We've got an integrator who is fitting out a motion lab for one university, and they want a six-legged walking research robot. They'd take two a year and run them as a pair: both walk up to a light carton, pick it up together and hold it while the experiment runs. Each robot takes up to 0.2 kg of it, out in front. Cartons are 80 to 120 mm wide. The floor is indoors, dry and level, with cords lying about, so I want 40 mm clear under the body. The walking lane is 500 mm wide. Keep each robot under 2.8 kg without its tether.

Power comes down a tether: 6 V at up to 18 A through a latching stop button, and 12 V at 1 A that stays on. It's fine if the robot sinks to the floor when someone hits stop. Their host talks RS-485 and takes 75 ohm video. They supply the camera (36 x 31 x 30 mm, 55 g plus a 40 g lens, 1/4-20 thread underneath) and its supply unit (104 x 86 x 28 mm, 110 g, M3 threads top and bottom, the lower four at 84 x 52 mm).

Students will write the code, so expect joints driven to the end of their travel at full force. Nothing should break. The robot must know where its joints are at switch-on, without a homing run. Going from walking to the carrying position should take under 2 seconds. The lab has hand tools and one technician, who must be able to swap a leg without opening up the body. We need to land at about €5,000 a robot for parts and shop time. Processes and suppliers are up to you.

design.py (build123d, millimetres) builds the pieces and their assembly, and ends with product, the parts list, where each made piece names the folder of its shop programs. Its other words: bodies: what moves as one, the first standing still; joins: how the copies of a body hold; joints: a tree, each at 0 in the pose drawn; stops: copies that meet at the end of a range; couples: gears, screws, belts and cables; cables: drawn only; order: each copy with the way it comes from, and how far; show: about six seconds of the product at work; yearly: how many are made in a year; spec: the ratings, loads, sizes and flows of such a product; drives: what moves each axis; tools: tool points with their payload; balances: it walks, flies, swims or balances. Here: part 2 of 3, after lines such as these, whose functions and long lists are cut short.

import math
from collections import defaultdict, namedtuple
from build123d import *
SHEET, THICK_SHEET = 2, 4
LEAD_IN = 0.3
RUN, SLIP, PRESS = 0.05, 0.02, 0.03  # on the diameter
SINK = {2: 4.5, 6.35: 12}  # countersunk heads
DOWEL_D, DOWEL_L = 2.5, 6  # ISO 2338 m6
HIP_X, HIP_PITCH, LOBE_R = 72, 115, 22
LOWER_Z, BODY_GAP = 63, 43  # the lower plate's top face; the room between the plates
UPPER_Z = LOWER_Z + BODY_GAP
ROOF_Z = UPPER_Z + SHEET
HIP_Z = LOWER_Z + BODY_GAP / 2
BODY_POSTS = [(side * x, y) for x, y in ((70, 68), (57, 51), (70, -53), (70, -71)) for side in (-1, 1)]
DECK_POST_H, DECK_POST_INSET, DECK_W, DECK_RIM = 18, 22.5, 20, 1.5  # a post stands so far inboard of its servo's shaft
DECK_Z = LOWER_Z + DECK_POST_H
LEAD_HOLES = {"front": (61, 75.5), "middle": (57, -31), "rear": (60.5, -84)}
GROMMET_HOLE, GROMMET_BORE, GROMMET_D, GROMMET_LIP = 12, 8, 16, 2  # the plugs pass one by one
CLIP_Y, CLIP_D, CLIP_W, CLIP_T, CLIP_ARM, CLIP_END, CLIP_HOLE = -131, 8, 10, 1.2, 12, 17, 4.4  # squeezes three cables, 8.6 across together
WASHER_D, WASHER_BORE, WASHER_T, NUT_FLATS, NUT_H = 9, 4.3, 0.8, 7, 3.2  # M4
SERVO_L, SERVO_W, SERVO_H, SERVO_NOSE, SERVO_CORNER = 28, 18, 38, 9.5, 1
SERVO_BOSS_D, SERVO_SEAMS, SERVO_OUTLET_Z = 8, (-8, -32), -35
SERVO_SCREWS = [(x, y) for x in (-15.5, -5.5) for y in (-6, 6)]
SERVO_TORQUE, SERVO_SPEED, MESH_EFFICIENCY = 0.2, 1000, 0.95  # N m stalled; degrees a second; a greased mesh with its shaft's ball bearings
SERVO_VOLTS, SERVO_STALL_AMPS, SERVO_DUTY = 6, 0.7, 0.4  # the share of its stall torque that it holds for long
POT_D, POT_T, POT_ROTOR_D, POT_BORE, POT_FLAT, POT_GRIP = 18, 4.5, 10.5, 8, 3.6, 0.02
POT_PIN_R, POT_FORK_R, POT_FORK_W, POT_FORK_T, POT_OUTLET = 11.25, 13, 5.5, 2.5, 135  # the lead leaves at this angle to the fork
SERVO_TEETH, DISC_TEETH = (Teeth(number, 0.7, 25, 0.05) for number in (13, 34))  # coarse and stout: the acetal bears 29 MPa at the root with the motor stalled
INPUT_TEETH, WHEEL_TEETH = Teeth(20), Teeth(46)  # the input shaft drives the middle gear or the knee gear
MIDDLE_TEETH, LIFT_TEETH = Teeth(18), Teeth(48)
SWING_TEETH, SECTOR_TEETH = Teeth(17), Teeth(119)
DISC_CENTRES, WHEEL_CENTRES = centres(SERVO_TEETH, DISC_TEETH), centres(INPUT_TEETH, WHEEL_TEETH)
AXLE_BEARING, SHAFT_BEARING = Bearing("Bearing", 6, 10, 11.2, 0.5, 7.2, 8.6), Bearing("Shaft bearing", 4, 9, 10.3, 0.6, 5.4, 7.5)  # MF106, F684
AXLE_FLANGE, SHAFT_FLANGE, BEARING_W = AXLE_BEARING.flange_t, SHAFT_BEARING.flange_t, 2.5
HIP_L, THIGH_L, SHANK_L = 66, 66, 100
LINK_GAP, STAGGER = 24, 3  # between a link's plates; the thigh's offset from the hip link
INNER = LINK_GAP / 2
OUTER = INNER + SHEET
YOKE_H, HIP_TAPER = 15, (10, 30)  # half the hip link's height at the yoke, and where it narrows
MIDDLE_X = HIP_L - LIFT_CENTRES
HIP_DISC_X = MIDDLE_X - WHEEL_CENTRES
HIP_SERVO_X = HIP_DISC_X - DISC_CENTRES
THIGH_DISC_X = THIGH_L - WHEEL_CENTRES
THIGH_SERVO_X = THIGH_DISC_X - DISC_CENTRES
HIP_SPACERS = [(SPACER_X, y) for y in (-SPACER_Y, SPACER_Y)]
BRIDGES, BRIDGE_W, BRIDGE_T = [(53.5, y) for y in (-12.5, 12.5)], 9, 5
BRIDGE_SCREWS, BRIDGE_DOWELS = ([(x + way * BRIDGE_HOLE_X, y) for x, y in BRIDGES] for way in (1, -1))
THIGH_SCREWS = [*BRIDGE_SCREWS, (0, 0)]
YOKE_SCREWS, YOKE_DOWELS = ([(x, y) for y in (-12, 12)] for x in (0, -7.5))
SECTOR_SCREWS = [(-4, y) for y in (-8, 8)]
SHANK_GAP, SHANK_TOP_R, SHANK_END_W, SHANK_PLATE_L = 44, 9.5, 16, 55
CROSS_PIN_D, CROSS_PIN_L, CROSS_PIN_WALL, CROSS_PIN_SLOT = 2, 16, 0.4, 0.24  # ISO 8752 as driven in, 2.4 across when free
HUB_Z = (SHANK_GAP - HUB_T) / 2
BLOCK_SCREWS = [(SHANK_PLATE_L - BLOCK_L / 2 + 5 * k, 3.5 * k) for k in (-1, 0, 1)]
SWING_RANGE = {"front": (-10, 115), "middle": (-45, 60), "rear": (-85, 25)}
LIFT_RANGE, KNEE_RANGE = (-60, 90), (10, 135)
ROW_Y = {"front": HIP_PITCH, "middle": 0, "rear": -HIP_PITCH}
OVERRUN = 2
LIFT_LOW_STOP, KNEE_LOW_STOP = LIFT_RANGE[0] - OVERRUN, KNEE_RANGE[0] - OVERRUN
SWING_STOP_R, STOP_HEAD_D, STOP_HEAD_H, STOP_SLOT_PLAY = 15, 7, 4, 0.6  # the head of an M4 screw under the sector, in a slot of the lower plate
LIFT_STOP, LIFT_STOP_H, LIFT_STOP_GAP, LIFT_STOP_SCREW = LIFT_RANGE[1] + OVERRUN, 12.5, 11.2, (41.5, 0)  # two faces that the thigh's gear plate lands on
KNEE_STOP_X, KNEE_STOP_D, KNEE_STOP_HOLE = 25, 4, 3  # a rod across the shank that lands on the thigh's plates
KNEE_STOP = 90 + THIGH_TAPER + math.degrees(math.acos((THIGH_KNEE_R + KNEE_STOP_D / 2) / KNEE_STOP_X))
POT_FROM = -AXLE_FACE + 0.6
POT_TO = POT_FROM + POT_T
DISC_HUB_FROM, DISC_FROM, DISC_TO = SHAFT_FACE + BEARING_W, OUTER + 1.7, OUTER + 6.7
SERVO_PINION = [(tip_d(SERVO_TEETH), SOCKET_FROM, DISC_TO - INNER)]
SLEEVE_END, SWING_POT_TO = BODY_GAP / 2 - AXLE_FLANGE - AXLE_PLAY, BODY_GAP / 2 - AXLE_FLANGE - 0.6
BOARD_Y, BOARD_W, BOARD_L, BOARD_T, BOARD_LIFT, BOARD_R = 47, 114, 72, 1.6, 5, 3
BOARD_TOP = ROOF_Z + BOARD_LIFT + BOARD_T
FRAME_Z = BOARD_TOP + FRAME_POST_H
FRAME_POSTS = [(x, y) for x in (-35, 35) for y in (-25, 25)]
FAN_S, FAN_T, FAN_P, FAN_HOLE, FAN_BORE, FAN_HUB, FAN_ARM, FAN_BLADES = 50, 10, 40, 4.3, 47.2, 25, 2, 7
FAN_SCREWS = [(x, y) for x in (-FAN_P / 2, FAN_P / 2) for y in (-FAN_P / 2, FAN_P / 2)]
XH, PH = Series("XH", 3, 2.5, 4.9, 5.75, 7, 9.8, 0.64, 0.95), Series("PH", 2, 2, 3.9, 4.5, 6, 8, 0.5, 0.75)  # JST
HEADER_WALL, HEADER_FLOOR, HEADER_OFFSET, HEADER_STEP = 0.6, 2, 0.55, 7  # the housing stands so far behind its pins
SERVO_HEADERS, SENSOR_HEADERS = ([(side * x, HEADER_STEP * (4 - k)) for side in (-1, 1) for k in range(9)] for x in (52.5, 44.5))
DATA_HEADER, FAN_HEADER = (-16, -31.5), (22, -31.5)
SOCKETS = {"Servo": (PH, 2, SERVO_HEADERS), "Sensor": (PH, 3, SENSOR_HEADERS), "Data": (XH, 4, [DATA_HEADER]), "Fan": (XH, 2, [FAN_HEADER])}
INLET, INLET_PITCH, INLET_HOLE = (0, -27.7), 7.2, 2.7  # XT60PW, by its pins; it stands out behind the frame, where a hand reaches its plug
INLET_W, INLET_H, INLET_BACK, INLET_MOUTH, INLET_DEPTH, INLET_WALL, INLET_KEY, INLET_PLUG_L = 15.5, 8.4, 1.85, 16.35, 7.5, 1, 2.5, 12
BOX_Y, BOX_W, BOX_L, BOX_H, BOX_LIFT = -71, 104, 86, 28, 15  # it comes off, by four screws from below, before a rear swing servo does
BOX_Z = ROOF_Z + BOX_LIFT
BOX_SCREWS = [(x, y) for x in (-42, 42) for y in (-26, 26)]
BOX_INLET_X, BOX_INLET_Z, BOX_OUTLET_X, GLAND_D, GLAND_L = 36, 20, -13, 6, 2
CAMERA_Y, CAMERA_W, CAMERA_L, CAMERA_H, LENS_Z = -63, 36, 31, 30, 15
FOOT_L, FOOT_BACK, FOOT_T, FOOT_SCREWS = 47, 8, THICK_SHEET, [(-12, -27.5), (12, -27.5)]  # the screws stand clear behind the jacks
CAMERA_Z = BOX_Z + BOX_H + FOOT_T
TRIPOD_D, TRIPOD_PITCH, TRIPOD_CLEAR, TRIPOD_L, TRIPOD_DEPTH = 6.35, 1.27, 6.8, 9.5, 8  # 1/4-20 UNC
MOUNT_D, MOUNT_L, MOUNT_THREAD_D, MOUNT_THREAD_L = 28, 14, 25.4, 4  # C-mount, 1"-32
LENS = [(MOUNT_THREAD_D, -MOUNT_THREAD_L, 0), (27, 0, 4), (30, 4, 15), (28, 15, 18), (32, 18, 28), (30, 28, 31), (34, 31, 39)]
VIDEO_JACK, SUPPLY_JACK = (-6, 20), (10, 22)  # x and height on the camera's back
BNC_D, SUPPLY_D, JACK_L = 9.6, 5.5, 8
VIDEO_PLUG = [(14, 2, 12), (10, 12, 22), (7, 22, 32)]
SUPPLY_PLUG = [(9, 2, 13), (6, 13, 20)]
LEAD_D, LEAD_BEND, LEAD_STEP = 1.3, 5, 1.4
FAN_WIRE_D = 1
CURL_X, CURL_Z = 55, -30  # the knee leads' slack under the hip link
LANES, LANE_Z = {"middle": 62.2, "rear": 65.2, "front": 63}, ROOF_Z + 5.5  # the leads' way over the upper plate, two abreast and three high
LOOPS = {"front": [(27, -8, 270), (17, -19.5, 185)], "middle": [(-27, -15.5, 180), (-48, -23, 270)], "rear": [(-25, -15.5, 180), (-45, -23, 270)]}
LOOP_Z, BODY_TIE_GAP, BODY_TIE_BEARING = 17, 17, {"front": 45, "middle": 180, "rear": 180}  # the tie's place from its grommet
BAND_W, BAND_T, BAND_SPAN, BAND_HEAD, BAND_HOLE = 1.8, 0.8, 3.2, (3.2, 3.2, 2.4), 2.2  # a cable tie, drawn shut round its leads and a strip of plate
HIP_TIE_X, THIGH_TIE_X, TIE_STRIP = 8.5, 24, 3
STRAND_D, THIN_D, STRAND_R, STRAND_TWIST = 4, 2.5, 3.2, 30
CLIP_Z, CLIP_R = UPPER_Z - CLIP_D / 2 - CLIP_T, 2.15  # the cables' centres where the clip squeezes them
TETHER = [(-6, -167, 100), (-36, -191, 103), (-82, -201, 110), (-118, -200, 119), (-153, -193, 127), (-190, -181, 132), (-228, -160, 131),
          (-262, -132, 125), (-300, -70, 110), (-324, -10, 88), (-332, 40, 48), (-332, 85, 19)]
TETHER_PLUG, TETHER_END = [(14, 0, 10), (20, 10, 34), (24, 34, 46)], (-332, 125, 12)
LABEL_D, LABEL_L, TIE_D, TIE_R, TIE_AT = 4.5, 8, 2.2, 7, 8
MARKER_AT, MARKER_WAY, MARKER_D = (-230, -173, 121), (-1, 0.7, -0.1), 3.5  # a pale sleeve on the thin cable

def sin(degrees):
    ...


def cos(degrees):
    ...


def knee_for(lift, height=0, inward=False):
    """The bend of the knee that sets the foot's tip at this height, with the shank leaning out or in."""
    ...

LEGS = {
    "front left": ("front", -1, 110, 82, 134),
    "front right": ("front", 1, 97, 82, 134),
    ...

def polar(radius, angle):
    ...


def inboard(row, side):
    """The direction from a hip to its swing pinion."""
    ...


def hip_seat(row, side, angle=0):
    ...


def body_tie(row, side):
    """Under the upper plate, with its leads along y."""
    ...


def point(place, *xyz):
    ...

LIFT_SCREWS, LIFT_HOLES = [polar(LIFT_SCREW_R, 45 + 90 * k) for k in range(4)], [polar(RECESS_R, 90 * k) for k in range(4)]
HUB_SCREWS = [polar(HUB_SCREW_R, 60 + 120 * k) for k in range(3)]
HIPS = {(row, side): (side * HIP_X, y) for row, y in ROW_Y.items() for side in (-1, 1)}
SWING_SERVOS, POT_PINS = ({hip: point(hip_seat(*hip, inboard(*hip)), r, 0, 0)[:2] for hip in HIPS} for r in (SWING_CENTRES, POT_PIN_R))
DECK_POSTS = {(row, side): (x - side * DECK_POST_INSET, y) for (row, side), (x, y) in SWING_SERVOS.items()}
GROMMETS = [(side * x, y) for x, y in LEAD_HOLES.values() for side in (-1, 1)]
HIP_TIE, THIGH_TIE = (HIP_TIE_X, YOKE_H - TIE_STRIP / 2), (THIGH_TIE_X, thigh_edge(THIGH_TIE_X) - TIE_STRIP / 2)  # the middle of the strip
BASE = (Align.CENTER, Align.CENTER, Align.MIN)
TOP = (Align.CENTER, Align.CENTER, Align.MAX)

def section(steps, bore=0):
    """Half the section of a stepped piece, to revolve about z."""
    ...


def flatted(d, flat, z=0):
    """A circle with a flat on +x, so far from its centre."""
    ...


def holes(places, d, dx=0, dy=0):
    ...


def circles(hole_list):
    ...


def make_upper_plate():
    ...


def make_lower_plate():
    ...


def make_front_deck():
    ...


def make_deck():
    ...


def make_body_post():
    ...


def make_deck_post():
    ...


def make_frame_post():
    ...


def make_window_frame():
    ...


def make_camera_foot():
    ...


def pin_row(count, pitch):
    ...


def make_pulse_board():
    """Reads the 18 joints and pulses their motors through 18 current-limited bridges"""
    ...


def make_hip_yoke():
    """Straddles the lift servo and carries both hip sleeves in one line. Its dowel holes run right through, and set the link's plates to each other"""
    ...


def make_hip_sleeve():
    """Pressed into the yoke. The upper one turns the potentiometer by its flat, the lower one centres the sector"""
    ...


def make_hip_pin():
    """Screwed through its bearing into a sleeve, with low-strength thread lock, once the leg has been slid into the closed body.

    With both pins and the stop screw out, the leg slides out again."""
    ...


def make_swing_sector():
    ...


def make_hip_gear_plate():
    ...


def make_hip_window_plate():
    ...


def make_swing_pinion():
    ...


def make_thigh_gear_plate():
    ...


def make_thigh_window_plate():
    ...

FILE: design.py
def make_potentiometer_case():
    """Its middle plane is z = 0, and its fork points along +x."""
    with BuildPart() as case:
        Cylinder(POT_D / 2, POT_T)
        chamfer(case.edges().filter_by(GeomType.CIRCLE), LEAD_IN)
        with BuildSketch():
            Rectangle(POT_FORK_R, POT_FORK_W, align=(Align.MIN, Align.CENTER))
            with Locations((POT_FORK_R, 0)):
                SlotCenterToCenter(2 * (POT_FORK_R - POT_PIN_R + 0.4), DOWEL_D - POT_GRIP, mode=Mode.SUBTRACT)
        extrude(amount=POT_FORK_T / 2, both=True)
        with PolarLocations(POT_D / 2, 1, POT_OUTLET):  # the lead's outlet
            Box(2, 4.5, 1.9, mode=Mode.SUBTRACT)
        Hole(POT_ROTOR_D / 2 + RUN)
    return case.part


def make_potentiometer_rotor():
    with BuildPart() as rotor:
        Cylinder(POT_ROTOR_D / 2, POT_T)
        extrude(flatted(POT_BORE - POT_GRIP, POT_FLAT - POT_GRIP / 2), POT_T, both=True, mode=Mode.SUBTRACT)
    return rotor.part


def make_bearing_outer(size):
    """The flange lies above z = 0."""
    with BuildPart() as ring:
        Cylinder(size.d / 2, BEARING_W - size.flange_t, align=TOP)
        chamfer(ring.edges().group_by(Axis.Z)[0], 0.15)
        Cylinder(size.flange_d / 2, size.flange_t, align=BASE)
        Hole(size.outer_bore / 2)
    return ring.part


def make_bearing_inner(size):
    """With the balls and their cage as one ring round it"""
    with BuildPart() as ring:
        with Locations((0, 0, size.flange_t - BEARING_W / 2)):
            Cylinder(size.inner_d / 2, BEARING_W)
            Cylinder(size.outer_bore / 2 - RUN, SHEET)
        Hole(size.bore / 2)
    return ring.part


def make_dowel():
    with BuildPart() as dowel:
        revolve(section([(DOWEL_D, 0, DOWEL_L)]), Axis.Z)
    return dowel.part


def make_stop_screw():
    with BuildPart() as piece:
        revolve(section([(4, -6, 0), (STOP_HEAD_D, 0, STOP_HEAD_H)]), Axis.Z)
        with BuildSketch(Plane.XY.offset(STOP_HEAD_H)):
            RegularPolygon(3 / 2, 6, major_radius=False)
        extrude(amount=-STOP_HEAD_H / 2, mode=Mode.SUBTRACT)
    return piece.part


def make_cable_tie():
    """Round a strip of plate above z = 0, and two layers of leads below it that run along y."""
    depth = 2 * LEAD_STEP
    with BuildPart() as tie:
        with BuildSketch(Plane.XZ):
            with Locations((0, (SHEET - depth) / 2)):
                RectangleRounded(BAND_SPAN + 2 * BAND_T, SHEET + depth + 2 * BAND_T, BAND_T)
                Rectangle(BAND_SPAN, SHEET + depth, mode=Mode.SUBTRACT)
        extrude(amount=BAND_W / 2, both=True)
        with Locations((0, 0, -depth)):
            Box(*BAND_HEAD, align=TOP)
    return tie.part


def screw(size, length, head_d, head_h, key):
    """A round-headed screw with a hexagon socket of that key size, or a cross recess."""
    with BuildPart() as piece:
        with BuildSketch(Plane.XZ):
            with BuildLine():
                rim, crown = (head_d / 2, head_h * (0.15 if key else 0.45)), (head_d * (0.22 if key else 0.3), head_h)
                Polyline(crown, (0, head_h), (0, -length), (size * 0.38, -length), (size / 2, size * 0.12 - length), (size / 2, 0), (head_d / 2, 0), rim)
                RadiusArc(crown, rim, head_d / 2)
            make_face()
        revolve(axis=Axis.Z)
        with BuildSketch(Plane.XY.offset(head_h)):
            if key:
                RegularPolygon(key / 2, 6, major_radius=False)
            else:
                Rectangle(size, size / 4)
                Rectangle(size / 4, size)
        extrude(amount=-0.6 * head_h, mode=Mode.SUBTRACT)
    return piece.part


def make_button_screw(size, length):
    return screw(size, length, *{2.5: (4.7, 1.4, 1.5), 3: (5.7, 1.65, 2), 4: (7.6, 2.2, 2.5)}[size])


def make_pan_screw(length):
    return screw(2, length, 4, 1.6, 0)


def make_countersunk_screw(size, length):
    with BuildPart() as piece:
        Cylinder(size / 2, length, align=TOP)
        Cone(size / 2, SINK[size] / 2, (SINK[size] - size) / 2, align=TOP)
        with BuildSketch():
            RegularPolygon(size / 3, 6, major_radius=False)
        extrude(amount=-size / 3, mode=Mode.SUBTRACT)
    return piece.part


def make_nut():
    with BuildPart() as nut:
        with BuildSketch():
            RegularPolygon(NUT_FLATS / 2, 6, major_radius=False)
            Circle(4 / 2, mode=Mode.SUBTRACT)
        extrude(amount=NUT_H)
    return nut.part


def make_cross_pin():
    with BuildPart() as pin:
        Cylinder(CROSS_PIN_D / 2, CROSS_PIN_L, align=BASE)
        chamfer(pin.edges().filter_by(GeomType.CIRCLE), CROSS_PIN_WALL / 2)
        Hole(CROSS_PIN_D / 2 - CROSS_PIN_WALL)
        with Locations((CROSS_PIN_D / 2, 0)):
            Box(CROSS_PIN_D, CROSS_PIN_SLOT, CROSS_PIN_L, align=BASE, mode=Mode.SUBTRACT)
    return pin.part


def make_sleeve(d, bore, length):
    with BuildPart() as sleeve:
        Cylinder(d / 2, length, align=BASE)
        Hole(bore / 2)
    return sleeve.part


def make_grommet():
    """The plate's top face is z = 0."""
    with BuildPart() as grommet:
        with Locations((0, 0, GROMMET_LIP / 2), (0, 0, -SHEET - GROMMET_LIP / 2)):
            Cylinder(GROMMET_D / 2, GROMMET_LIP)
        fillet(grommet.edges(), 0.4 * GROMMET_LIP)
        Cylinder(GROMMET_HOLE / 2, SHEET, align=TOP)
        Hole(GROMMET_BORE / 2)
        fillet(grommet.edges().filter_by(GeomType.CIRCLE).filter_by(lambda edge: math.isclose(2 * edge.radius, GROMMET_BORE)), 0.2 * GROMMET_LIP)
    return grommet.part


def make_tether_clip():
    r, bend = (CLIP_D + CLIP_T) / 2, 1 + CLIP_T / 2
    loop_z, leg_z = r + CLIP_T / 2, 1.5 * CLIP_T
    fall = math.degrees(math.asin((loop_z - leg_z - bend) / (r + bend)))
    bend_x = (r + bend) * cos(fall)
    with BuildPart() as clip:
        with BuildLine(Plane.XZ) as path:
            Line((CLIP_END, CLIP_T / 2), (0, CLIP_T / 2))
            CenterArc((0, loop_z), r, -90, -270 - fall)
            CenterArc((bend_x, leg_z + bend), bend, 180 - fall, 90 + fall)
            Line((bend_x, leg_z), (CLIP_END, leg_z))
        with BuildSketch(Plane(origin=(CLIP_END, 0, CLIP_T / 2), x_dir=(0, 1, 0), z_dir=(-1, 0, 0))):
            Rectangle(CLIP_W, CLIP_T - 0.02)
        sweep(path=path.line)
        with Locations((CLIP_ARM, 0)):
            Hole(CLIP_HOLE / 2)
    return clip.part


def make_fan_frame():
    with BuildPart() as frame:
        with BuildSketch():
            RectangleRounded(FAN_S, FAN_S, 4)
            Circle(FAN_BORE / 2, mode=Mode.SUBTRACT)
            add(circles(holes(FAN_SCREWS, FAN_HOLE)), mode=Mode.SUBTRACT)
        extrude(amount=FAN_T)
        with BuildSketch():
            Circle(FAN_HUB / 2)
            with PolarLocations((FAN_HUB + FAN_BORE) / 4, 3, -90):
                Rectangle((FAN_BORE - FAN_HUB) / 2 + 1, 3.8)
        extrude(amount=FAN_ARM)
    return frame.part


def make_fan_rotor():
    low, high, tip = FAN_ARM + 0.4, FAN_T - 0.5, FAN_BORE / 2 - 0.7
    with BuildPart() as blade:
        for r, lean in ((FAN_HUB / 2 - 2, 48), (tip + 2, 24)):
            with BuildSketch(Plane((r, 0, (low + high) / 2), (0, cos(lean), sin(lean)), (1, 0, 0))):
                Rectangle((high - low - 1.5) / sin(lean), 0.8)
        loft()
        Cylinder(tip, FAN_T, align=BASE, mode=Mode.INTERSECT)
    with BuildPart() as rotor:
        with Locations((0, 0, low)):
            Cylinder(FAN_HUB / 2, high - low, align=BASE)
        fillet(rotor.edges().group_by(Axis.Z)[-1], 1)
        with PolarLocations(0, FAN_BLADES):
            add(blade.part)
    return rotor.part


def housing_length(series, count):
    return series.pitch * (count - 1) + series.ends


def make_header(kind):
    """Upright; it stands on z = 0 and its slot keys the plug."""
    series, count, _ = SOCKETS[kind]
    length = housing_length(series, count)
    with BuildPart() as header:
        with Locations((0, -HEADER_OFFSET)):
            Box(length, series.width, series.height, align=BASE)
            with Locations((0, 0, HEADER_FLOOR)):
                Box(length - 2 * HEADER_WALL, series.width - 2 * HEADER_WALL, series.height, align=BASE, mode=Mode.SUBTRACT)
            with Locations((0, series.width / 2, HEADER_FLOOR)):
                Box(1.2, series.width, series.height, align=BASE, mode=Mode.SUBTRACT)
        with Locations(*[(x, y, -3.4) for x, y in pin_row(count, series.pitch)]):
            Box(series.pin, series.pin, series.height + 2.4, align=BASE)
    return header.part


def make_plug(kind):
    series, count, _ = SOCKETS[kind]
    with BuildPart() as plug:
        with Locations((0, -HEADER_OFFSET, HEADER_FLOOR)):
            Box(housing_length(series, count) - 2 * HEADER_WALL, series.width - 2 * HEADER_WALL, series.mated - HEADER_FLOOR, align=BASE)
            with Locations((0, series.width / 2 - HEADER_WALL)):
                Box(1, 2 * HEADER_WALL, series.mated - HEADER_FLOOR, align=BASE)
        with Locations(*pin_row(count, series.pitch)):
            Box(series.pin, series.pin, series.height, align=BASE, mode=Mode.SUBTRACT)
    return plug.part


def inlet_section(inset):
    """Across the supply socket at its mouth; two cut corners key the plug."""
    with BuildSketch(Plane.XZ.offset(INLET_MOUTH)) as keyed:
        with Locations((0, INLET_H / 2)):
            Rectangle(INLET_W - 2 * inset, INLET_H - 2 * inset)
        chamfer(keyed.vertices().group_by(Axis.X)[-1], INLET_KEY - inset / 2)
    return keyed.sketch


def make_supply_socket():
    """Its mouth looks along -y."""
    with BuildPart() as socket:
        extrude(inlet_section(0), INLET_MOUTH + INLET_BACK, dir=(0, 1, 0))
        extrude(inlet_section(INLET_WALL), INLET_DEPTH, dir=(0, 1, 0), mode=Mode.SUBTRACT)
        with Locations(*pin_row(2, INLET_PITCH)):
            Cylinder(INLET_HOLE / 2 - 0.1, 3.5, align=TOP)
    return socket.part


def make_supply_plug():
    with BuildPart() as plug:
        extrude(inlet_section(0), INLET_PLUG_L, dir=(0, -1, 0))
        extrude(inlet_section(INLET_WALL), INLET_DEPTH, dir=(0, 1, 0))
        with Locations(*[Pos(x, -INLET_MOUTH - INLET_PLUG_L, INLET_H / 2) * Rot(90, 0, 0) for x, y in pin_row(2, INLET_PITCH)]):
            Hole(STRAND_D / 2 + 0.2, INLET_PLUG_L / 2)
    return plug.part


def make_camera_unit():
    """A pale case with a sunk panel and two vent slots in each side."""
    with BuildPart() as box:
        Box(BOX_W, BOX_L, BOX_H, align=BASE)
        fillet(box.edges(), 1.5)
        with BuildSketch(*[Plane((way * BOX_W / 2, 0, BOX_H / 2), (0, way, 0), (way, 0, 0)) for way in (-1, 1)]):
            RectangleRounded(BOX_L - 6, BOX_H - 6, 1)
        extrude(amount=-0.6, mode=Mode.SUBTRACT)
        with Locations(*[(way * BOX_W / 2, way * 27, z) for way in (-1, 1) for z in (7.5, 13.5)]):
            Box(12, 12, 2.5, mode=Mode.SUBTRACT)
        with Locations(Pos(BOX_INLET_X, -BOX_L / 2, BOX_INLET_Z) * Rot(90, 0, 0), Pos(BOX_OUTLET_X, 0, 0) * Rot(180, 0, 0)):
            Cylinder(GLAND_D / 2, GLAND_L, align=BASE)
        with Locations(*[Pos(x, y) * Rot(180, 0, 0) for x, y in BOX_SCREWS]):
            Hole(3 / 2, 10)
        with Locations(*[(x, y + CAMERA_Y - BOX_Y, BOX_H) for x, y in FOOT_SCREWS]):
            Hole(3 / 2, 7)
    return box.part


LENS_SEAT = Pos(0, CAMERA_L / 2 + MOUNT_L, LENS_Z) * Rot(-90, 0, 0)


def jack_seat(x, z):
    return Pos(x, -CAMERA_L / 2, z) * Rot(90, 0, 0)


def make_camera():
    with BuildPart() as camera:
        Box(CAMERA_W, CAMERA_L, CAMERA_H, align=BASE)
        fillet(camera.edges().filter_by(Axis.Y), 2)
        with Locations(LENS_SEAT):
            Cylinder(MOUNT_D / 2, MOUNT_L, align=TOP)
            Hole(MOUNT_THREAD_D / 2, MOUNT_THREAD_L + 2)
        for jack, d in ((VIDEO_JACK, BNC_D), (SUPPLY_JACK, SUPPLY_D)):
            with Locations(jack_seat(*jack)):
                Cylinder(d / 2, JACK_L, align=BASE)
        with Locations(Rot(180, 0, 0)):
            Hole(TRIPOD_D / 2, TRIPOD_DEPTH)
    return camera.part


def make_lens():
    front_d, _, front = LENS[-1]
    with BuildPart() as lens:
        revolve(section(LENS), Axis.Z)
        with Locations((0, 0, front)):
            Cone(front_d / 2 - 7, front_d / 2 - 2, 5, align=TOP, mode=Mode.SUBTRACT)
        for d, start, end in (LENS[2], LENS[4]):  # ribbed iris and focus rings
            with Locations((0, 0, (start + end) / 2)), PolarLocations(d / 2, 24):
                Box(0.8, 1.2, end - start - 3, mode=Mode.SUBTRACT)
    return lens.part


def make_camera_plug(steps, bore):
    with BuildPart() as plug:
        revolve(section(steps), Axis.Z)
        Cylinder(bore / 2, JACK_L, align=BASE, mode=Mode.SUBTRACT)
    return plug.part


def make_tether_plug():
    """The tether enters at z = 0"""
    d, _, end = TETHER_PLUG[-1]
    with BuildPart() as plug:
        revolve(section(TETHER_PLUG), Axis.Z)
        with Locations((0, 0, end)):
            Hole(d / 2 - 3, 10)
    return plug.part


# ---------------------------------------------------------------- Where the copies stand, and how they go together
places, bodies = defaultdict(list), defaultdict(list, frame=[])
joins, joints, stops, couples, drives, cables, tools, order = [], [], [], [], [], [], [], []
OVER = Rot(180, 0, 0)
UP, DOWN = [0, 0, 1], [0, 0, -1]
BODY_SCREW, LEG_SCREW, SECTOR_SCREW, STOP_SCREW, LIFT_SCREW, HUB_SCREW, NUT = (
    name + ", thread lock" for name in ("Body screw", "Leg screw", "Sector screw", "Stop screw", "Lift gear screw", "Hub screw", "Nut"))


def copy(piece, place, body="frame"):
    places[piece].append(place)
    bodies[body].append(f"{piece}-{len(places[piece])}")
    return bodies[body][-1]


def copies(piece, place, points, body="frame", turn=Rot()):
    return [copy(piece, place * Pos(x, y) * turn, body) for x, y in points]


def way(place, *xyz):
    return list((place * Pos(*xyz)).position - place.position)


def put(names, direction=None, travel=15):
    names = [names] if isinstance(names, str) else names
    return {"put": names, "from": direction, "travel": travel} if direction else {"put": names}


def group(name, steps, direction=None, travel=60):
    """Built aside, then put in as one."""
    return [{"group": name, "steps": steps}, put("@" + name, direction, travel)]


def hinge(name, on, moves, place, axis, limits=None):
    joints.append({"name": name, "type": "hinge", "on": on, "moves": moves, "at": point(place, 0, 0, 0), "axis": axis} | ({"range": limits} if limits else {}))


def stop(joint, at, between):
    stops.append({"joint": joint, "at": at, "between": between})


def mesh(pinion, wheel, wheel_angle, bearing=0):
    """The angle at which a pinion's teeth enter those of a wheel that lies on this bearing from it."""
    return bearing + (180 - wheel.number * (wheel_angle - bearing - 180)) / pinion.number


def geared(follower, driver, pinion, wheel, between):
    couples.append({"follows": follower, "drive": driver, "ratio": -wheel.number / pinion.number, "between": between})


def drive(joint, servo, *meshes):
    ratio = math.prod(wheel.number / pinion.number for pinion, wheel in meshes)
    peak = SERVO_TORQUE * ratio * MESH_EFFICIENCY ** len(meshes)
    drives.append({"joint": joint, "by": servo, "rated": round(peak * SERVO_DUTY, 2), "peak": round(peak, 2), "speed": round(SERVO_SPEED / ratio), "brake": False})


def bearing(size, seat, plate, body, axle, axle_body):
    rings = [copy(size.name + " outer ring", seat, body), copy(size.name + " inner ring", seat, axle_body)]
    joins.append([rings[0], plate, "press"])
    joins.append([rings[1], axle, "press"])  # a push fit by hand, with the axle's shoulder behind it
    return put(rings, way(seat, 0, 0, 1))


def dowel(seat, host, body):
    """Pressed in from the seat's +z."""
    name = copy("Dowel", seat, body)
    joins.append([name, host, "press"])
    return put(name, way(seat, 0, 0, 1))


def potentiometer(seat, axle_place, body, axle, axle_body):
    parts = [copy("Potentiometer case", seat, body), copy("Potentiometer rotor", axle_place, axle_body)]
    joins.append([parts[1], axle, "press"])
    return parts


def servo(seat, angle, body, output_body, travel=15):
    """The servo motor's two parts, and the steps that bring it head first to its plate and screw it on."""
    parts = [copy("Servo case", seat, body), copy("Servo output", seat * Rot(0, 0, angle), output_body)]
    screws = copies("Servo screw", seat * Pos(0, 0, SHEET), SERVO_SCREWS, body)
    return parts, [put(parts, way(seat, 0, 0, -1), SERVO_H), put(screws, way(seat, 0, 0, 1), travel)]


def input_stage(joint, link, body, x, shaft_angle, axis):
    """Motor, pinion, disc and input shaft of the lift or the knee, with the disc's axis at x along the link."""
    seat, angle = link * Pos(x - DISC_CENTRES, 0, INNER), mesh(SERVO_TEETH, DISC_TEETH, shaft_angle)
    shaft_body, output_body, out = joint + " input shaft", joint + " servo", way(link, 0, 0, 1)
    parts, fit_servo = servo(seat, angle, body, output_body)
    shaft, hub, disc = (copy(piece, link * Pos(x, 0, 0) * Rot(0, 0, shaft_angle), shaft_body) for piece in ("Input shaft", "Disc hub", "Disc gear"))
    pinion = copy("Servo pinion", seat * Rot(0, 0, angle), output_body)
    screws = [copy(HUB_SCREW, seat * Pos(0, 0, SERVO_PINION[0][2]), output_body), copy(HUB_SCREW, link * Pos(x, 0, DISC_TO), shaft_body)]
    joins.append([disc, hub, "press"])
    hinge(shaft_body, body, shaft_body, link * Pos(x, 0, 0), axis)
    hinge(output_body, body, output_body, seat, axis)
    geared(output_body, shaft_body, SERVO_TEETH, DISC_TEETH, [pinion, disc])
    return parts, shaft, [*fit_servo, *group(joint + " disc", [put(hub), put(disc, out)], out, 15), put(pinion, out), put(screws, out)]


def frames(name):
    """A leg's hip, thigh and shank (x along, z up), and its hand: 1 if the discs lie on the links' +y."""
    row, side, swing, lift, knee = LEGS[name]
    hip = hip_seat(row, side, 90 - side * (90 - swing))
    thigh = hip * Pos(HIP_L, 0, 0) * Rot(0, -lift, 0)
    return hip, thigh, thigh * Pos(THIGH_L, 0, 0) * Rot(0, knee, 0), -side if row == "rear" else side


def links(name):
    """The hip link's and the thigh's own frames, with z toward the discs."""
    upright, thigh_upright, _, hand = frames(name)
    across = Rot(-90 * hand, 0, 0)
    return upright * across, thigh_upright * across * Pos(0, 0, -STAGGER)


def pot_seats(name):
    """Swing, lift and knee, each turned over where that brings its lead to the right side."""
    (row, side), (h, t), hand = LEGS[name][:2], links(name), frames(name)[3]
    level, over = (POT_FROM + POT_TO) / 2, {1: Rot(), -1: OVER}
    return (hip_seat(row, side, inboard(row, side)) * Pos(0, 0, SWING_POT_TO - POT_T / 2) * over[hand],
            h * Pos(HIP_L, 0, level) * over[-hand], t * Pos(THIGH_L, 0, level) * over[hand])


def leg(name, lower, upper):
    """Places one leg and its swing drive. Gives their steps by the stage of the body at which they are done."""
    row, side, swing_angle, lift_angle, knee_angle = LEGS[name]
    (upright, thigh_upright, shank_upright, hand), (h, t), (swing_pot, lift_pot, knee_pot) = frames(name), links(name), pot_seats(name)
    hip, thigh, shank, swing, lift, knee = (f"{name} {part}" for part in ("hip", "thigh", "shank", "swing", "lift", "knee"))
    s, out, back, axis = shank_upright * Rot(90, 0, 0), way(h, 0, 0, 1), way(h, 0, 0, -1), way(upright, 0, -1, 0)
    hinge(swing, "frame", hip, upright, [0, 0, side], [end - swing_angle for end in SWING_RANGE[row]])
    hinge(lift, hip, thigh, thigh_upright, axis, [end - lift_angle for end in LIFT_RANGE])
    hinge(knee, thigh, shank, shank_upright, axis, [knee_angle - end for end in KNEE_RANGE[::-1]])

    def near(link, x):
        return link * Pos(x, 0, INNER) * OVER

    def far(link, x):
        return link * Pos(x, 0, -INNER)

    def screws(link, points, body, face):
        return put(copies(LEG_SCREW, link * Pos(0, 0, face), points, body, Rot() if face > 0 else OVER), way(link, 0, 0, face / abs(face)))

    def dowels(link, points, host, body):
        return [dowel(link * Pos(x, y) * turn * Pos(0, 0, OUTER - DOWEL_L), host, body) for x, y in points for turn in (Rot(), OVER)]

    # Gear trains
    lift_place, knee_place = t * Pos(0, 0, STAGGER), t * Pos(THIGH_L, 0, 0) * Rot(0, 0, hand * knee_angle)
    lift_gear, knee_gear = copy("Lift gear", lift_place, thigh), copy("Knee gear", knee_place, shank)
    middle, middle_angle = lift + " middle shaft", mesh(MIDDLE_TEETH, LIFT_TEETH, -hand * lift_angle)
    middle_shaft, middle_gear = (copy(piece, h * Pos(MIDDLE_X, 0, 0) * Rot(0, 0, middle_angle), middle) for piece in ("Middle shaft", "Middle gear"))
    joins.append([middle_gear, middle_shaft, "press"])
    hinge(middle, hip, middle, h * Pos(MIDDLE_X, 0, 0), axis)
    geared(middle, lift, MIDDLE_TEETH, LIFT_TEETH, [middle_shaft, lift_gear])
    lift_servo, lift_shaft, fit_lift_input = input_stage(lift, h, hip, HIP_DISC_X, mesh(INPUT_TEETH, WHEEL_TEETH, middle_angle), axis)
    knee_servo, knee_shaft, fit_knee_input = input_stage(knee, t, thigh, THIGH_DISC_X, mesh(INPUT_TEETH, WHEEL_TEETH, hand * knee_angle), axis)
    geared(lift + " input shaft", middle, INPUT_TEETH, WHEEL_TEETH, [lift_shaft, middle_gear])
    geared(knee + " input shaft", knee, INPUT_TEETH, WHEEL_TEETH, [knee_shaft, knee_gear])
    drive(lift, lift_servo, (SERVO_TEETH, DISC_TEETH), (INPUT_TEETH, WHEEL_TEETH), (MIDDLE_TEETH, LIFT_TEETH))
    drive(knee, knee_servo, (SERVO_TEETH, DISC_TEETH), (INPUT_TEETH, WHEEL_TEETH))

    def hip_bearings(seat, plate):
        return [bearing(SHAFT_BEARING, seat(h, HIP_DISC_X), plate, hip, lift_shaft, lift + " input shaft"),
                bearing(SHAFT_BEARING, seat(h, MIDDLE_X), plate, hip, middle_shaft, middle), bearing(AXLE_BEARING, seat(h, HIP_L), plate, hip, lift_gear, thigh)]

    def thigh_bearings(seat, plate):
        return [bearing(SHAFT_BEARING, seat(t, THIGH_DISC_X), plate, thigh, knee_shaft, knee + " input shaft"),
                bearing(AXLE_BEARING, seat(t, THIGH_L), plate, thigh, knee_gear, shank)]

    def window_side(link, body, piece, bearings, x, pot_seat, axle_place, axle, axle_body):
        """The joint's potentiometer, and the plate that closes the link."""
        plate = copy(piece, link * Pos(0, 0, -OUTER), body)
        pin = dowel(link * Pos(x + POT_PIN_R, 0, -OUTER), plate, body)
        pot = potentiometer(pot_seat, axle_place * Pos(0, 0, (POT_FROM + POT_TO) / 2), body, axle, axle_body)
        return [put(pot, back), *group(body + " window side", [put(plate), *bearings(far, plate), pin], back, 20)]

    # The yoke, with its sleeves, dowels and sector
    yoke, backward, under = copy("Hip yoke", upright, hip), upright * Rot(0, 0, 180), upright * Pos(0, 0, -YOKE_H - THICK_SHEET)
    sleeves, pins = ([copy(piece, place, hip) for place in (backward * OVER, backward)] for piece in ("Hip sleeve", "Hip pin"))
    joins.extend([sleeve, yoke, "press"] for sleeve in sleeves)
    sector = copy("Swing sector", under, hip)
    yoke_steps = [put(yoke), put(sleeves[0], DOWN), put(sleeves[1], UP), *dowels(h, YOKE_DOWELS, yoke, hip),
                  put(sector, DOWN), put(copies(SECTOR_SCREW, under, SECTOR_SCREWS, hip, OVER), DOWN)]

    # The hip link's gear plate lies flat, and all that follows stands in it
    plate, lift_stop = copy("Hip gear plate", h * Pos(0, 0, INNER), hip), copy("Lift stop", h * Pos(0, 0, INNER - THICK_SHEET) if hand > 0 else near(h, 0), hip)
    steps = [put(plate), *hip_bearings(near, plate), *group(name + " yoke", yoke_steps, back), put(copies("Leg spacer", far(h, 0), HIP_SPACERS, hip), back),
             put(lift_stop, back, 30), screws(h, [*YOKE_SCREWS, *HIP_SPACERS, LIFT_STOP_SCREW], hip, OUTER)]

    # The thigh's gear plate on the lift gear
    plate, bridges = copy("Thigh gear plate", t * Pos(0, 0, INNER), thigh), copies("Thigh bridge", far(t, 0), BRIDGES, thigh)
    thigh_steps = [put(plate), *thigh_bearings(near, plate), put(lift_gear, back), put(copies(LIFT_SCREW, t * Pos(0, 0, OUTER), LIFT_SCREWS, thigh), out)]
    for bridge, at in zip(bridges, BRIDGE_DOWELS):
        thigh_steps += group(bridge, [put(bridge), *dowels(t, [at], bridge, thigh)], back, 20)
    steps += group(thigh + " gear side", [*thigh_steps, screws(t, BRIDGE_SCREWS, thigh, OUTER)], back)
    for end in (LIFT_LOW_STOP, LIFT_STOP):
        stop(lift, end - lift_angle, [plate, lift_stop])
    knee_stop = copy("Knee stop", s * Pos(KNEE_STOP_X, 0, 0), shank)
    for end in (KNEE_LOW_STOP, KNEE_STOP):
        stop(knee, knee_angle - end, [knee_stop, plate])

    # Closing the hip link, then the thigh; the motors go in last, through their windows
    steps += [*group(middle, [put(middle_shaft), put(middle_gear, back)], back), put(lift_shaft, back, 45),
              *window_side(h, hip, "Hip window plate", hip_bearings, HIP_L, lift_pot, lift_place, lift_gear, thigh), screws(h, YOKE_SCREWS + HIP_SPACERS, hip, -OUTER),
              put(knee_gear, back, 60), put(knee_shaft, back, 50),
              *window_side(t, thigh, "Thigh window plate", thigh_bearings, THIGH_L, knee_pot, knee_place, knee_gear, shank), screws(t, THIGH_SCREWS, thigh, -OUTER),
              *fit_lift_input, *fit_knee_input]

    # Hubs, shank and foot
    for end in (-1, 1):
        hub = copy("Knee hub", s * Pos(0, 0, end * HUB_Z), shank)
        pin = copy("Cross pin", s * Pos(0, -CROSS_PIN_L / 2, end * HUB_Z) * Rot(-90, 0, 0), shank)
        joins.extend([[pin, hub, "press"], [pin, knee_gear, "press"]])
        steps += [put(hub, way(s, 0, 0, end)), put(pin, way(s, 0, 1, 0), 20)]
    for end in (-1, 1):
        face, side_way = end * (SHANK_GAP / 2 + SHEET), way(s, 0, 0, end)
        if end > 0:
            block, rod = copy("Foot block", s, shank), copy("Foot rod", s * Pos(SHANK_PLATE_L, 0, 0) * Rot(0, 90, 0), shank)
            joins.append([rod, block, "press"])
            steps += [*group(name + " foot", [put(block), put(rod, way(s, 1, 0, 0))], side_way), screws(s, BLOCK_SCREWS, shank, -face), put(knee_stop, side_way, 50)]
        steps += [put(copy("Shank plate", s * Pos(0, 0, face - (end + 1) * SHEET / 2), shank), side_way),
                  put(copies(HUB_SCREW, s * Pos(0, 0, face), HUB_SCREWS, shank, Rot() if end > 0 else OVER), side_way)]
    steps.append(screws(s, BLOCK_SCREWS, shank, face))
    if row == "front":
        tools.append({"on": rod, "at": point(s, SHANK_L - 1, 0, 0), "payload_kg": 0.1})

    # The swing motor, head down, and the long pinion that reaches the sector
    (x, y), heading, toward, spindle = SWING_SERVOS[row, side], 90 - 90 * side, hip_seat(row, side, inboard(row, side)), swing + " servo"
    seat = Pos(x, y, DECK_Z + SHEET) * Rot(0, 0, heading) * OVER
    angle = heading - mesh(SWING_TEETH, SECTOR_TEETH, 90 - side * (90 - swing_angle), inboard(row, side) - 180)
    swing_servo, fit_swing_servo = servo(seat, angle, "frame", spindle, 2 * DECK_POST_H)
    pinion = copy("Swing pinion", seat * Rot(0, 0, angle), spindle)
    hinge(spindle, "frame", spindle, seat, [0, 0, side])
    geared(spindle, swing, SWING_TEETH, SECTOR_TEETH, [pinion, sector])
    drive(swing, swing_servo, (SWING_TEETH, SECTOR_TEETH))

    # The leg slides into the closed body, its sector into mesh and its potentiometer's fork onto a dowel
    pot_pin = dowel(Pos(*POT_PINS[row, side], ROOF_Z) * OVER, upper, "frame")
    steps.append(put(potentiometer(swing_pot, backward * Pos(0, 0, SWING_POT_TO - POT_T / 2), "frame", sleeves[1], hip), UP))
    stop_screw = copy(STOP_SCREW, under * Pos(-SWING_STOP_R, 0) * OVER, hip)
    for end, past in zip(SWING_RANGE[row], (-OVERRUN, OVERRUN)):
        stop(swing, end + past - swing_angle, [stop_screw, lower])
    return {"floor": [bearing(AXLE_BEARING, Pos(*HIPS[row, side], LOWER_Z), lower, "frame", pins[0], hip),
                      bearing(SHAFT_BEARING, Pos(x, y, LOWER_Z), lower, "frame", pinion, spindle), put(pinion, UP)],
            "lid": [bearing(AXLE_BEARING, Pos(*HIPS[row, side], UPPER_Z) * OVER, upper, "frame", pins[1], hip), pot_pin],
            "motor": fit_swing_servo,
            "leg": [*group(name + " leg", steps, way(toward, -1, 0, 0)), put(pins[0], DOWN), put(pins[1], UP), put(stop_screw, DOWN)]}


def board_stack():
    """The board with its sockets and plugs, and the window frame with the fan under it."""
    top, roof = Pos(0, BOARD_Y, BOARD_TOP), Pos(0, BOARD_Y, FRAME_Z + SHEET)
    board = copy("Pulse board", top * Pos(0, 0, -BOARD_T))
    sockets, plugs = [], []
    for kind, points in [*((kind, row[2]) for kind, row in SOCKETS.items()), ("Supply", [INLET])]:
        sockets += copies(kind + " socket", top, points)
        plugs += copies(kind + " plug", top, points)
    joins.extend([plug, socket, "press"] for socket, plug in zip(sockets, plugs))  # pushed in by hand, held by its contacts and ribs
    joins.extend([socket, board, "solder"] for socket in sockets)
    fan_seat = Pos(0, BOARD_Y, FRAME_Z - FAN_T)
    fan = [copy("Fan frame", fan_seat), copy("Fan rotor", fan_seat, "fan rotor")]
    hinge("fan", "frame", "fan rotor", fan_seat, UP)
    drives.append({"joint": "fan", "by": fan, "rated": 0.001, "peak": 0.002, "speed": 30000})
    frame_steps = [put(copy("Window frame", roof * Pos(0, 0, -SHEET))), put(fan, DOWN), put(copies("Fan screw", roof, FAN_SCREWS), UP, 20),
                   put(copies(NUT, fan_seat, FAN_SCREWS, turn=OVER), DOWN)]
    return [put(copies("Board spacer", Pos(0, BOARD_Y, ROOF_Z), FRAME_POSTS), UP), *group("board", [put(board), put(sockets, UP)], UP),
            put(copies("Frame post", top, FRAME_POSTS), UP), put(copies("Board screw", Pos(0, BOARD_Y, UPPER_Z), FRAME_POSTS, turn=OVER), DOWN, BODY_GAP + 10),
            put(plugs[:-1], UP), *group("window frame", frame_steps, UP), put(copies(BODY_SCREW, roof, FRAME_POSTS), UP), put(plugs[-1], [0, -1, 0], 10)]

def camera_stack():
    """The camera's supply unit on its spacers, and the camera on its foot."""
    seat = Pos(0, CAMERA_Y, CAMERA_Z)
    under = seat * Pos(0, 0, -FOOT_T)
    camera = copy("Camera", seat)
    plugs = [copy("Video plug", seat * jack_seat(*VIDEO_JACK)), copy("Camera supply plug", seat * jack_seat(*SUPPLY_JACK))]
    joins.extend([plug, camera, "press"] for plug in plugs)  # the video plug locks by its bayonet, the supply plug by its sleeve
    steps = [put(camera), put(copy("Camera foot", under), DOWN), put(copy("Camera screw", under * OVER), DOWN),
             put(copy("Lens", seat * LENS_SEAT), [0, 1, 0])]
    return [put(copies("Unit spacer", Pos(0, BOX_Y, ROOF_Z), BOX_SCREWS), UP), put(copy("Camera supply unit", Pos(0, BOX_Y, BOX_Z)), UP),
            put(copies("Unit screw", Pos(0, BOX_Y, UPPER_Z), BOX_SCREWS, turn=OVER), DOWN, BODY_GAP + 10),
            *group("camera", steps, UP), put(copies("Foot screw", seat, FOOT_SCREWS), UP, CAMERA_H + 10), put(plugs, [0, -1, 0])]


def robot():
    """The body is closed first. Then the swing motors and the legs go in one by one, and come out the same way."""
    floor, ceiling, underside = Pos(0, 0, LOWER_Z), Pos(0, 0, UPPER_Z), Pos(0, 0, LOWER_Z - SHEET)
    lower, upper = copy("Lower plate", underside), copy("Upper plate", ceiling)
    legs = [leg(name, lower, upper) for name in LEGS]
    on_floor, on_lid, fit_motors, fit_legs = ([step for stages in legs for step in stages[stage]] for stage in ("floor", "lid", "motor", "leg"))
    deck_posts = list(DECK_POSTS.values())
    order.extend([put(lower), *on_floor, put(copies("Body post", floor, BODY_POSTS) + copies("Deck post", floor, deck_posts), UP),
                  put(copies(BODY_SCREW, underside, BODY_POSTS + deck_posts, turn=OVER), DOWN),
                  put([copy("Front deck" if row == "front" else "Deck", Pos(0, SWING_SERVOS[row, 1][1], DECK_Z)) for row in ROW_Y], UP, 30),
                  put(copies(BODY_SCREW, Pos(0, 0, DECK_Z + SHEET), deck_posts), UP, 30)])
    clip_seat = ceiling * Pos(0, CLIP_Y) * Rot(0, 180, 0)
    lid = [put(upper), *on_lid, put(copies("Grommet", Pos(0, 0, ROOF_Z), GROMMETS), UP), put(copy("Tether clip", clip_seat), DOWN),
           put(copy("Clip screw", Pos(-CLIP_ARM, CLIP_Y, ROOF_Z)), UP), put(copy("Washer", clip_seat * Pos(CLIP_ARM, 0, 2 * CLIP_T)), DOWN),
           put(copy(NUT, clip_seat * Pos(CLIP_ARM, 0, 2 * CLIP_T + WASHER_T)), DOWN)]
    order.extend([*group("lid", lid, UP), put(copies(BODY_SCREW, Pos(0, 0, ROOF_Z), BODY_POSTS), UP), *fit_motors, *fit_legs, *board_stack(), *camera_stack()])


# ---------------------------------------------------------------- Leads
def stations(body, place, *rows):
    """Rows of x, y, z and, where it matters, a heading, in the frame of place."""
    return [(body, Vector(point(place, *row[:3])), Vector(way(place, *row[3:])) if row[3:] else None) for row in rows]


def cable(d, finish, route):
    headings = [heading or (route[k + 1][1] - at).normalized() + (at - route[k - 1][1]).normalized() for k, (_, at, heading) in enumerate(route)]
    cables.append({"d": d, "finish": finish, "through": [[body, list(at), list(heading.normalized())] for (body, at, _), heading in zip(route, headings)]})


def fixed(*rows):
    return stations("frame", Pos(), *rows)


def to_plug(x, y, header):
    """From a lead that rises at x, y, in an arch down into its plug."""
    plug_x, plug_y, seated = header[0], header[1] + BOARD_Y, BOARD_TOP + PH.mated
    top, span = seated + 2, math.hypot(plug_x - x, plug_y - y)
    return fixed((x, y, top, *UP), ((x + plug_x) / 2, (y + plug_y) / 2, top + span / 2, plug_x - x, plug_y - y, 0), (plug_x, plug_y, top, *DOWN), (plug_x, plug_y, seated, *DOWN))


def along_lane(x, z, ahead, header):
    """Along the upper plate to the plug's row, then up."""
    y = header[1] + BOARD_Y - ahead * LEAD_STEP * (header in SENSOR_HEADERS)
    return fixed((x, y - ahead * LEAD_BEND, z, 0, ahead, 0), (x, y, z + LEAD_BEND, *UP)) + to_plug(x, y, header)


def in_loom(route, across, above):
    """One of four leads that lie two by two: to the left or right of their middle, and above or below it."""
    laid = []
    for body, at, heading in route:
        if abs(heading.normalized().Z) < 0.99:
            left = Vector(UP).cross(heading).normalized()
        laid.append((body, at + (left * across + heading.normalized().cross(left) * above) * LEAD_STEP / 2, heading))
    return laid


def leg_leads(name):
    """Each motor and each potentiometer has a lead and a plug of its own. Gives the swing motor's label and the leg's ties."""
    row, side = LEGS[name][:2]
    (upright, thigh_upright, _, hand), (h, t), (swing_pot, lift_pot, knee_pot) = frames(name), links(name), pot_seats(name)
    hip, thigh, fore, first = name + " hip", name + " thigh", -1 if row == "rear" else 1, 3 * list(ROW_Y).index(row) + 9 * (side > 0)
    motor_headers, pot_headers = SERVO_HEADERS[first:first + 3], SENSOR_HEADERS[first:first + 3]
    hole_x, hole_y, lane = side * LEAD_HOLES[row][0], LEAD_HOLES[row][1], side * LANES[row]

    def beside(body, *rows):
        """Along a link, out from its middle on the window side, and up."""
        return stations(body, upright if body == hip else thigh_upright, *[(x, -hand * out, z, dx, -hand * dy, dz) for x, out, z, dx, dy, dz in rows])

    def from_pot(body, seat):
        return stations(body, seat, (*polar(POT_D / 2 - 1, POT_OUTLET), 0, *polar(1, POT_OUTLET), 0))

    def u_turn(body, x, out, z):
        nose = x + SERVO_NOSE
        return beside(body, (nose - 1, out, 0, 1, 0, 0), (nose + abs(z) / 2, out, z / 2, 0, 0, z))

    # From the motors and potentiometers to the tie at the hip. The knee's pair is tied to the thigh too, and hangs in a curl between the two ties
    outlet, half, level = -INNER - SERVO_OUTLET_Z, LEAD_STEP / 2, HIP_TIE[1]
    tied, thigh_tied, thigh_level = OUTER + LEAD_STEP, OUTER + STAGGER + LEAD_STEP, -THIGH_TIE[1]
    lift_motor = u_turn(hip, HIP_SERVO_X, outlet, level + half) + beside(hip, (HIP_SERVO_X + 8, outlet - 1, level + half, -1, -0.4, 0))
    lift_sensor = from_pot(hip, lift_pot) + beside(hip, (51, 9.5, 13.5, -1, 0.3, 0.5), (43, OUTER - 1, 14.7, -1, 0.5, 0), (33, tied - half, level + half, -1, 0, 0))
    knee_motor = u_turn(thigh, THIGH_SERVO_X, outlet + STAGGER, thigh_level) + beside(thigh, (THIGH_SERVO_X + 4, outlet + STAGGER, thigh_level, -1, 0, 0))
    knee_sensor = from_pot(thigh, knee_pot) + beside(thigh, (54, 11.7, -8.4, -1, 0, 0), (45.5, 12.5, -11.5, -1, 0.3, -1), (38.5, 16.3, -15.6, -1, 0.6, 0))

    def curl(shift):
        return (beside(thigh, *[(THIGH_TIE_X + dx, thigh_tied + shift, thigh_level, -1, 0, 0) for dx in (1, -1)])
                + beside(hip, (CURL_X - LEAD_BEND, outlet + shift, CURL_Z, *DOWN), (CURL_X, outlet - 2 + shift, CURL_Z - LEAD_BEND, 1, -0.3, 0),
                         (CURL_X + LEAD_BEND, outlet - 4 + shift, CURL_Z, *UP), (39, tied + 2.5 + shift, -8, -1, 0, 1.2), (24, tied + 1 + shift, level - 1.5, -1, -0.1, 0.3)))

    # The four as a loom: through the hip's tie, round the free loop, through the body's tie and up the grommet
    under, low = body_tie(row, side), -GROMMET_LIP - LEAD_STEP - 0.5
    loom = (beside(hip, (HIP_TIE_X + 1, tied, level, -1, 0, 0), (HIP_TIE_X - 1, tied, level, -1, 0, 0), (-1, tied + 3, level + 2, -1, 0.3, 0.3))
            + fixed(*[(side * (HIP_X + u), ROW_Y[row] + fore * v, HIP_Z + LOOP_Z, side * cos(heading), fore * sin(heading), 0) for u, v, heading in LOOPS[row]])
            + stations("frame", under, (0, -1, -LEAD_STEP, 0, 1, 0), (0, 1, -LEAD_STEP, 0, 1, 0), (0, BODY_TIE_GAP - 8, low, 0, 1, 0), (0, BODY_TIE_GAP - LEAD_BEND, low, 0, 1, 0),
                       (0, BODY_TIE_GAP, low + LEAD_BEND, *UP), (0, BODY_TIE_GAP, SHEET + 1, *UP)))
    if row != "front":
        loom += fixed((hole_x + side * 3.5, hole_y + 3.5, LANE_Z + half, side, 1, 0), (lane, hole_y + 12, LANE_Z + half, 0, 1, 0))
    for start, motor, layer in ((knee_motor + curl(half), 1, 0), (knee_sensor + curl(-half), -1, 0), (lift_motor, 1, 1), (lift_sensor, -1, 1)):
        headers = motor_headers if motor > 0 else pot_headers
        if row == "front":
            header = headers[1 - layer]
            last = to_plug(lane + motor * side * half, (hole_y + header[1] + BOARD_Y) / 2 - LEAD_STEP * (motor < 0), header)
        else:
            last = along_lane(lane - motor * hand * half, LANE_Z + layer * LEAD_STEP, 1, headers[layer])
        cable(LEAD_D, "#4a1512 plastic" if motor > 0 else "black plastic", start + in_loom(loom, motor * hand, 2 * layer - 1) + last)

    # The swing's leads don't move: the potentiometer's passes over the loom, the motor's stays above the plate
    y, z, x = hole_y + fore * 2.7, LANE_Z + 2 * LEAD_STEP, lane + hand * half
    route = (from_pot("frame", swing_pot) + stations("frame", swing_pot, (-8.5, 13.5, hand * 2.5, 0.6, 1, 0))
             + fixed((hole_x, y + fore * 11, UPPER_Z - 1, 0, -fore, 0), (hole_x, y + fore * 4.5, UPPER_Z + low, 0, -fore, 0), (hole_x, y, UPPER_Z + 0.6, *UP)))
    if row == "front":
        route += fixed((hole_x, y, ROOF_Z + GROMMET_LIP, *UP)) + to_plug(lane + side * 2.5, hole_y - 4, pot_headers[2])
    else:
        route += fixed((hole_x, y, z - LEAD_BEND, *UP), (hole_x, y + LEAD_BEND, z, 0, 1, 0), (x, y + 22, z, 0, 1, 0)) + along_lane(x, z, 1, pot_headers[2])
    cable(LEAD_D, "black plastic", route)
    (x, y), z, ahead, r = SWING_SERVOS[row, side], DECK_Z + SHEET - SERVO_OUTLET_Z, -1 if row == "front" else 1, LEAD_BEND - 1
    nose = x + side * SERVO_NOSE
    label = (nose + side * 3 * r, y - ahead * (LABEL_L + 1), z)
    route = fixed((nose - side, y, z, side, 0, 0), (nose + side * r, y - ahead * LEAD_BEND, z, 0, -ahead, 0), (nose + side * 2 * r, label[1] - ahead * r, z, side, 0, 0),
                  (*label, 0, ahead, 0), (label[0], y, z, 0, ahead, 0))
    x = label[0] if row == "front" else lane - hand * half
    route += fixed((x, hole_y + 35, z, 0, 1, 0)) if row == "rear" else []
    cable(LEAD_D, "black plastic", route + along_lane(x, z, ahead, motor_headers[2]))

    ties = {copy("Cable tie", place, body): plate for place, body, plate in (
        (h * Pos(HIP_TIE_X, -hand * level, -OUTER) * Rot(0, 0, 90), hip, "Hip window plate"),
        (t * Pos(THIGH_TIE_X, -hand * thigh_level, -OUTER) * Rot(0, 0, 90), thigh, "Thigh window plate"), (under, "frame", "Upper plate"))}
    joins.extend([tie, next(part for part in bodies[body] if part.startswith(plate)), "tie"] for (tie, plate), body in zip(ties.items(), (hip, thigh, "frame")))
    return copy("Lead label", Pos(*label) * Rot(-90 * ahead, 0, 0)), list(ties)


def tether_heading(k):
    line = [Vector(p) for p in [(0, CLIP_Y, CLIP_Z), *TETHER, TETHER_END]]
    return ((line[k + 2] - line[k + 1]).normalized() + (line[k + 1] - line[k]).normalized()).normalized()


def tether_seat(k):
    return Location(Plane(TETHER[k], Vector(UP).cross(tether_heading(k)), tether_heading(k)))


def strand(angle, start=0, radius=STRAND_R):
    """One cable of the loosely twisted bundle, from this station to the plug."""
    route = [row for k in range(start, len(TETHER)) for row in stations("frame", tether_seat(k), (*polar(radius, angle + STRAND_TWIST * k), 0, *UP))]
    return route + stations("frame", TETHER_SEAT, (*polar(radius, angle + STRAND_TWIST * len(TETHER)), 0, *UP))


TETHER_SEAT = Location(Plane(TETHER_END, (-1, 0, 0), (0, 1, 0)))
MARKER_SEAT = Location(Plane(MARKER_AT, z_dir=MARKER_WAY)) * Pos(0, 0, -LABEL_L / 2)


def tether():
    """Servo supply and data from the board through the clip; video and camera supply join them behind the body."""
    def through_clip(angle):
        return fixed(*[(r * cos(angle), CLIP_Y + dy, CLIP_Z + r * sin(angle), 0, -1, 0) for dy, r in ((50, STRAND_R), (CLIP_W, CLIP_R), (-CLIP_W, CLIP_R))])

    back, level = BOARD_Y + INLET[1] - INLET_MOUTH - INLET_PLUG_L, BOARD_TOP + INLET_H / 2
    for (x, _), finish, angle, twist in zip(pin_row(2, INLET_PITCH), ("#6a1c18 rubber", "black rubber"), (80, -40), (90, -90)):
        cable(STRAND_D, finish, fixed((x, back + INLET_PLUG_L / 2, level, 0, -1, 0), (x, back - 2, level, 0, -1, 0)) + through_clip(angle) + strand(twist))
    x, y, top, r = DATA_HEADER[0], BOARD_Y + DATA_HEADER[1], BOARD_TOP + XH.mated, 15
    cable(STRAND_D, "black rubber", fixed((x, y, top, *UP), (x, y - r, top + r, 0, -1, 0), (x, y - 2 * r, top, *DOWN), (x + 3, y - 4 * r, CLIP_Z, 0.2, -1, 0))
          + through_clip(200) + strand(180))

    def plug_end(jack, steps):
        return stations("frame", Pos(0, CAMERA_Y, CAMERA_Z) * jack_seat(*jack), (0, 0, steps[-1][2], *UP))

    cable(STRAND_D, "#2a1614 rubber", plug_end(VIDEO_JACK, VIDEO_PLUG) + fixed((2, -140, 171), (4, -170, 152), (-6, -181, 134), (-34, -184, 121), (-80, -198, 118)) + strand(0, 3))
    gland = (BOX_OUTLET_X, BOX_Y, BOX_Z - GLAND_L, *UP)
    cable(THIN_D, "#4a1512 rubber", plug_end(SUPPLY_JACK, SUPPLY_PLUG) + fixed(
        (22, -135, 172), (20, -164, 155), (15, -181, 135), (7, -190, 114), (2, -186, 96), (-8, -170, 91), (BOX_OUTLET_X, -145, 91, 0, 1, 0),
        (BOX_OUTLET_X, BOX_Y - 16, 91, 0, 1, 0), (BOX_OUTLET_X, BOX_Y, 107, *UP), gland))
    cable(THIN_D, "black rubber", fixed((BOX_INLET_X, BOX_Y - BOX_L / 2 - GLAND_L, BOX_Z + BOX_INLET_Z, 0, -1, 0), (BOX_INLET_X, -134, 128), (26, -155, 100),
                                        (-20, -176, 81), (-74, -190, 90), (-109, -200, 102), (-153, -198, 120), (-190, -188, 127))
          + stations("frame", MARKER_SEAT, (0, 0, 0, *UP), (0, 0, LABEL_L, *UP)) + strand(45, TIE_AT - 1, 1.45 * STRAND_R))
    x, y, z = FAN_HEADER[0], BOARD_Y + FAN_HEADER[1], BOARD_TOP + XH.mated
    for (dx, _), finish in zip(pin_row(2, XH.pitch), ("#6a1c18 plastic", "black plastic")):
        cable(FAN_WIRE_D, finish, fixed((FAN_S / 2, y + 18, z - 1 - dx / 2, 1, 0, 0), (FAN_S / 2 + 6, y + 11, z - dx / 2, 0, -1, 0.2),
                                        (x + 5.5, y + 1, z + 5.5 - dx / 2, -1, -0.4, 0), (x + dx, y, z, *DOWN)))
    tie = [(*polar(TIE_R, angle), angle / 360 * TIE_D, *polar(1, angle + 90), 0) for angle in range(0, 721, 90)]
    cable(TIE_D, "black plastic", stations("frame", tether_seat(TIE_AT), *tie, (TIE_R, 1.5 * TIE_R, 2 * TIE_D, 0, 1, 0)))
    return copy("Tether plug", TETHER_SEAT)


def wiring():
    labels, ties = zip(*[leg_leads(name) for name in LEGS])
    order.extend([{"put": [*labels, copy("Cable marker", MARKER_SEAT)], "in_place": "threaded"}, {"put": sum(ties, []), "in_place": "tied"}, put(tether(), [0, 1, 0])])


# ---------------------------------------------------------------- At work
def pose(name, swing, lift, knee):
    """A leg's joint values for these angles."""
    drawn_swing, drawn_lift, drawn_knee = LEGS[name][2:]
    return {name + " swing": swing - drawn_swing, name + " lift": lift - drawn_lift, name + " knee": drawn_knee - knee}


def carry(raised):
    return {joint: value for name, (row, _, swing, lift, knee) in LEGS.items()
            for joint, value in pose(name, swing, lift + raised * 6 * (row == "front"), knee - raised * 28 * (row == "front")).items()}


def step(stride, raised=None):
    """Tripod gait: one tripod stands ahead by stride and the other behind, and one of them may be in the air."""
    move = {}
    for name, (row, side, swing, lift, knee) in LEGS.items():
        tripod = side * (1 if row == "middle" else -1)
        swing, lift, knee = (45, 13, knee_for(13)) if row == "front" else (swing, lift, knee)
        up = tripod == raised
        move |= pose(name, swing + tripod * stride, lift + 9 * up, knee - 10 * up)
    return move


def stand(piece, shape):
    return [place * shape for place in places[piece]]


robot()
wiring()

if __name__ == "__main__":
    assembly = Compound(children=[
        *stand("Upper plate", make_upper_plate()),  # Upper plate
        *stand("Lower plate", make_lower_plate()),  # Lower plate
        *stand("Front deck", make_front_deck()),  # Front deck
        *stand("Deck", make_deck()),  # Deck
        *stand("Body post", make_body_post()),  # Body post
        *stand("Deck post", make_deck_post()),  # Deck post
        *stand("Frame post", make_frame_post()),  # Frame post
        *stand("Window frame", make_window_frame()),  # Window frame
        *stand("Camera foot", make_camera_foot()),  # Camera foot
        *stand("Pulse board", make_pulse_board()),  # Pulse board
        *stand("Hip yoke", make_hip_yoke()),  # Hip yoke
        *stand("Hip sleeve", make_hip_sleeve()),  # Hip sleeve
        *stand("Hip pin", make_hip_pin()),  # Hip pin
        *stand("Swing sector", make_swing_sector()),  # Swing sector
        *stand("Swing pinion", make_swing_pinion()),  # Swing pinion
        *stand("Hip gear plate", make_hip_gear_plate()),  # Hip gear plate
        *stand("Hip window plate", make_hip_window_plate()),  # Hip window plate
        *stand("Thigh gear plate", make_thigh_gear_plate()),  # Thigh gear plate
        *stand("Thigh window plate", make_thigh_window_plate()),  # Thigh window plate
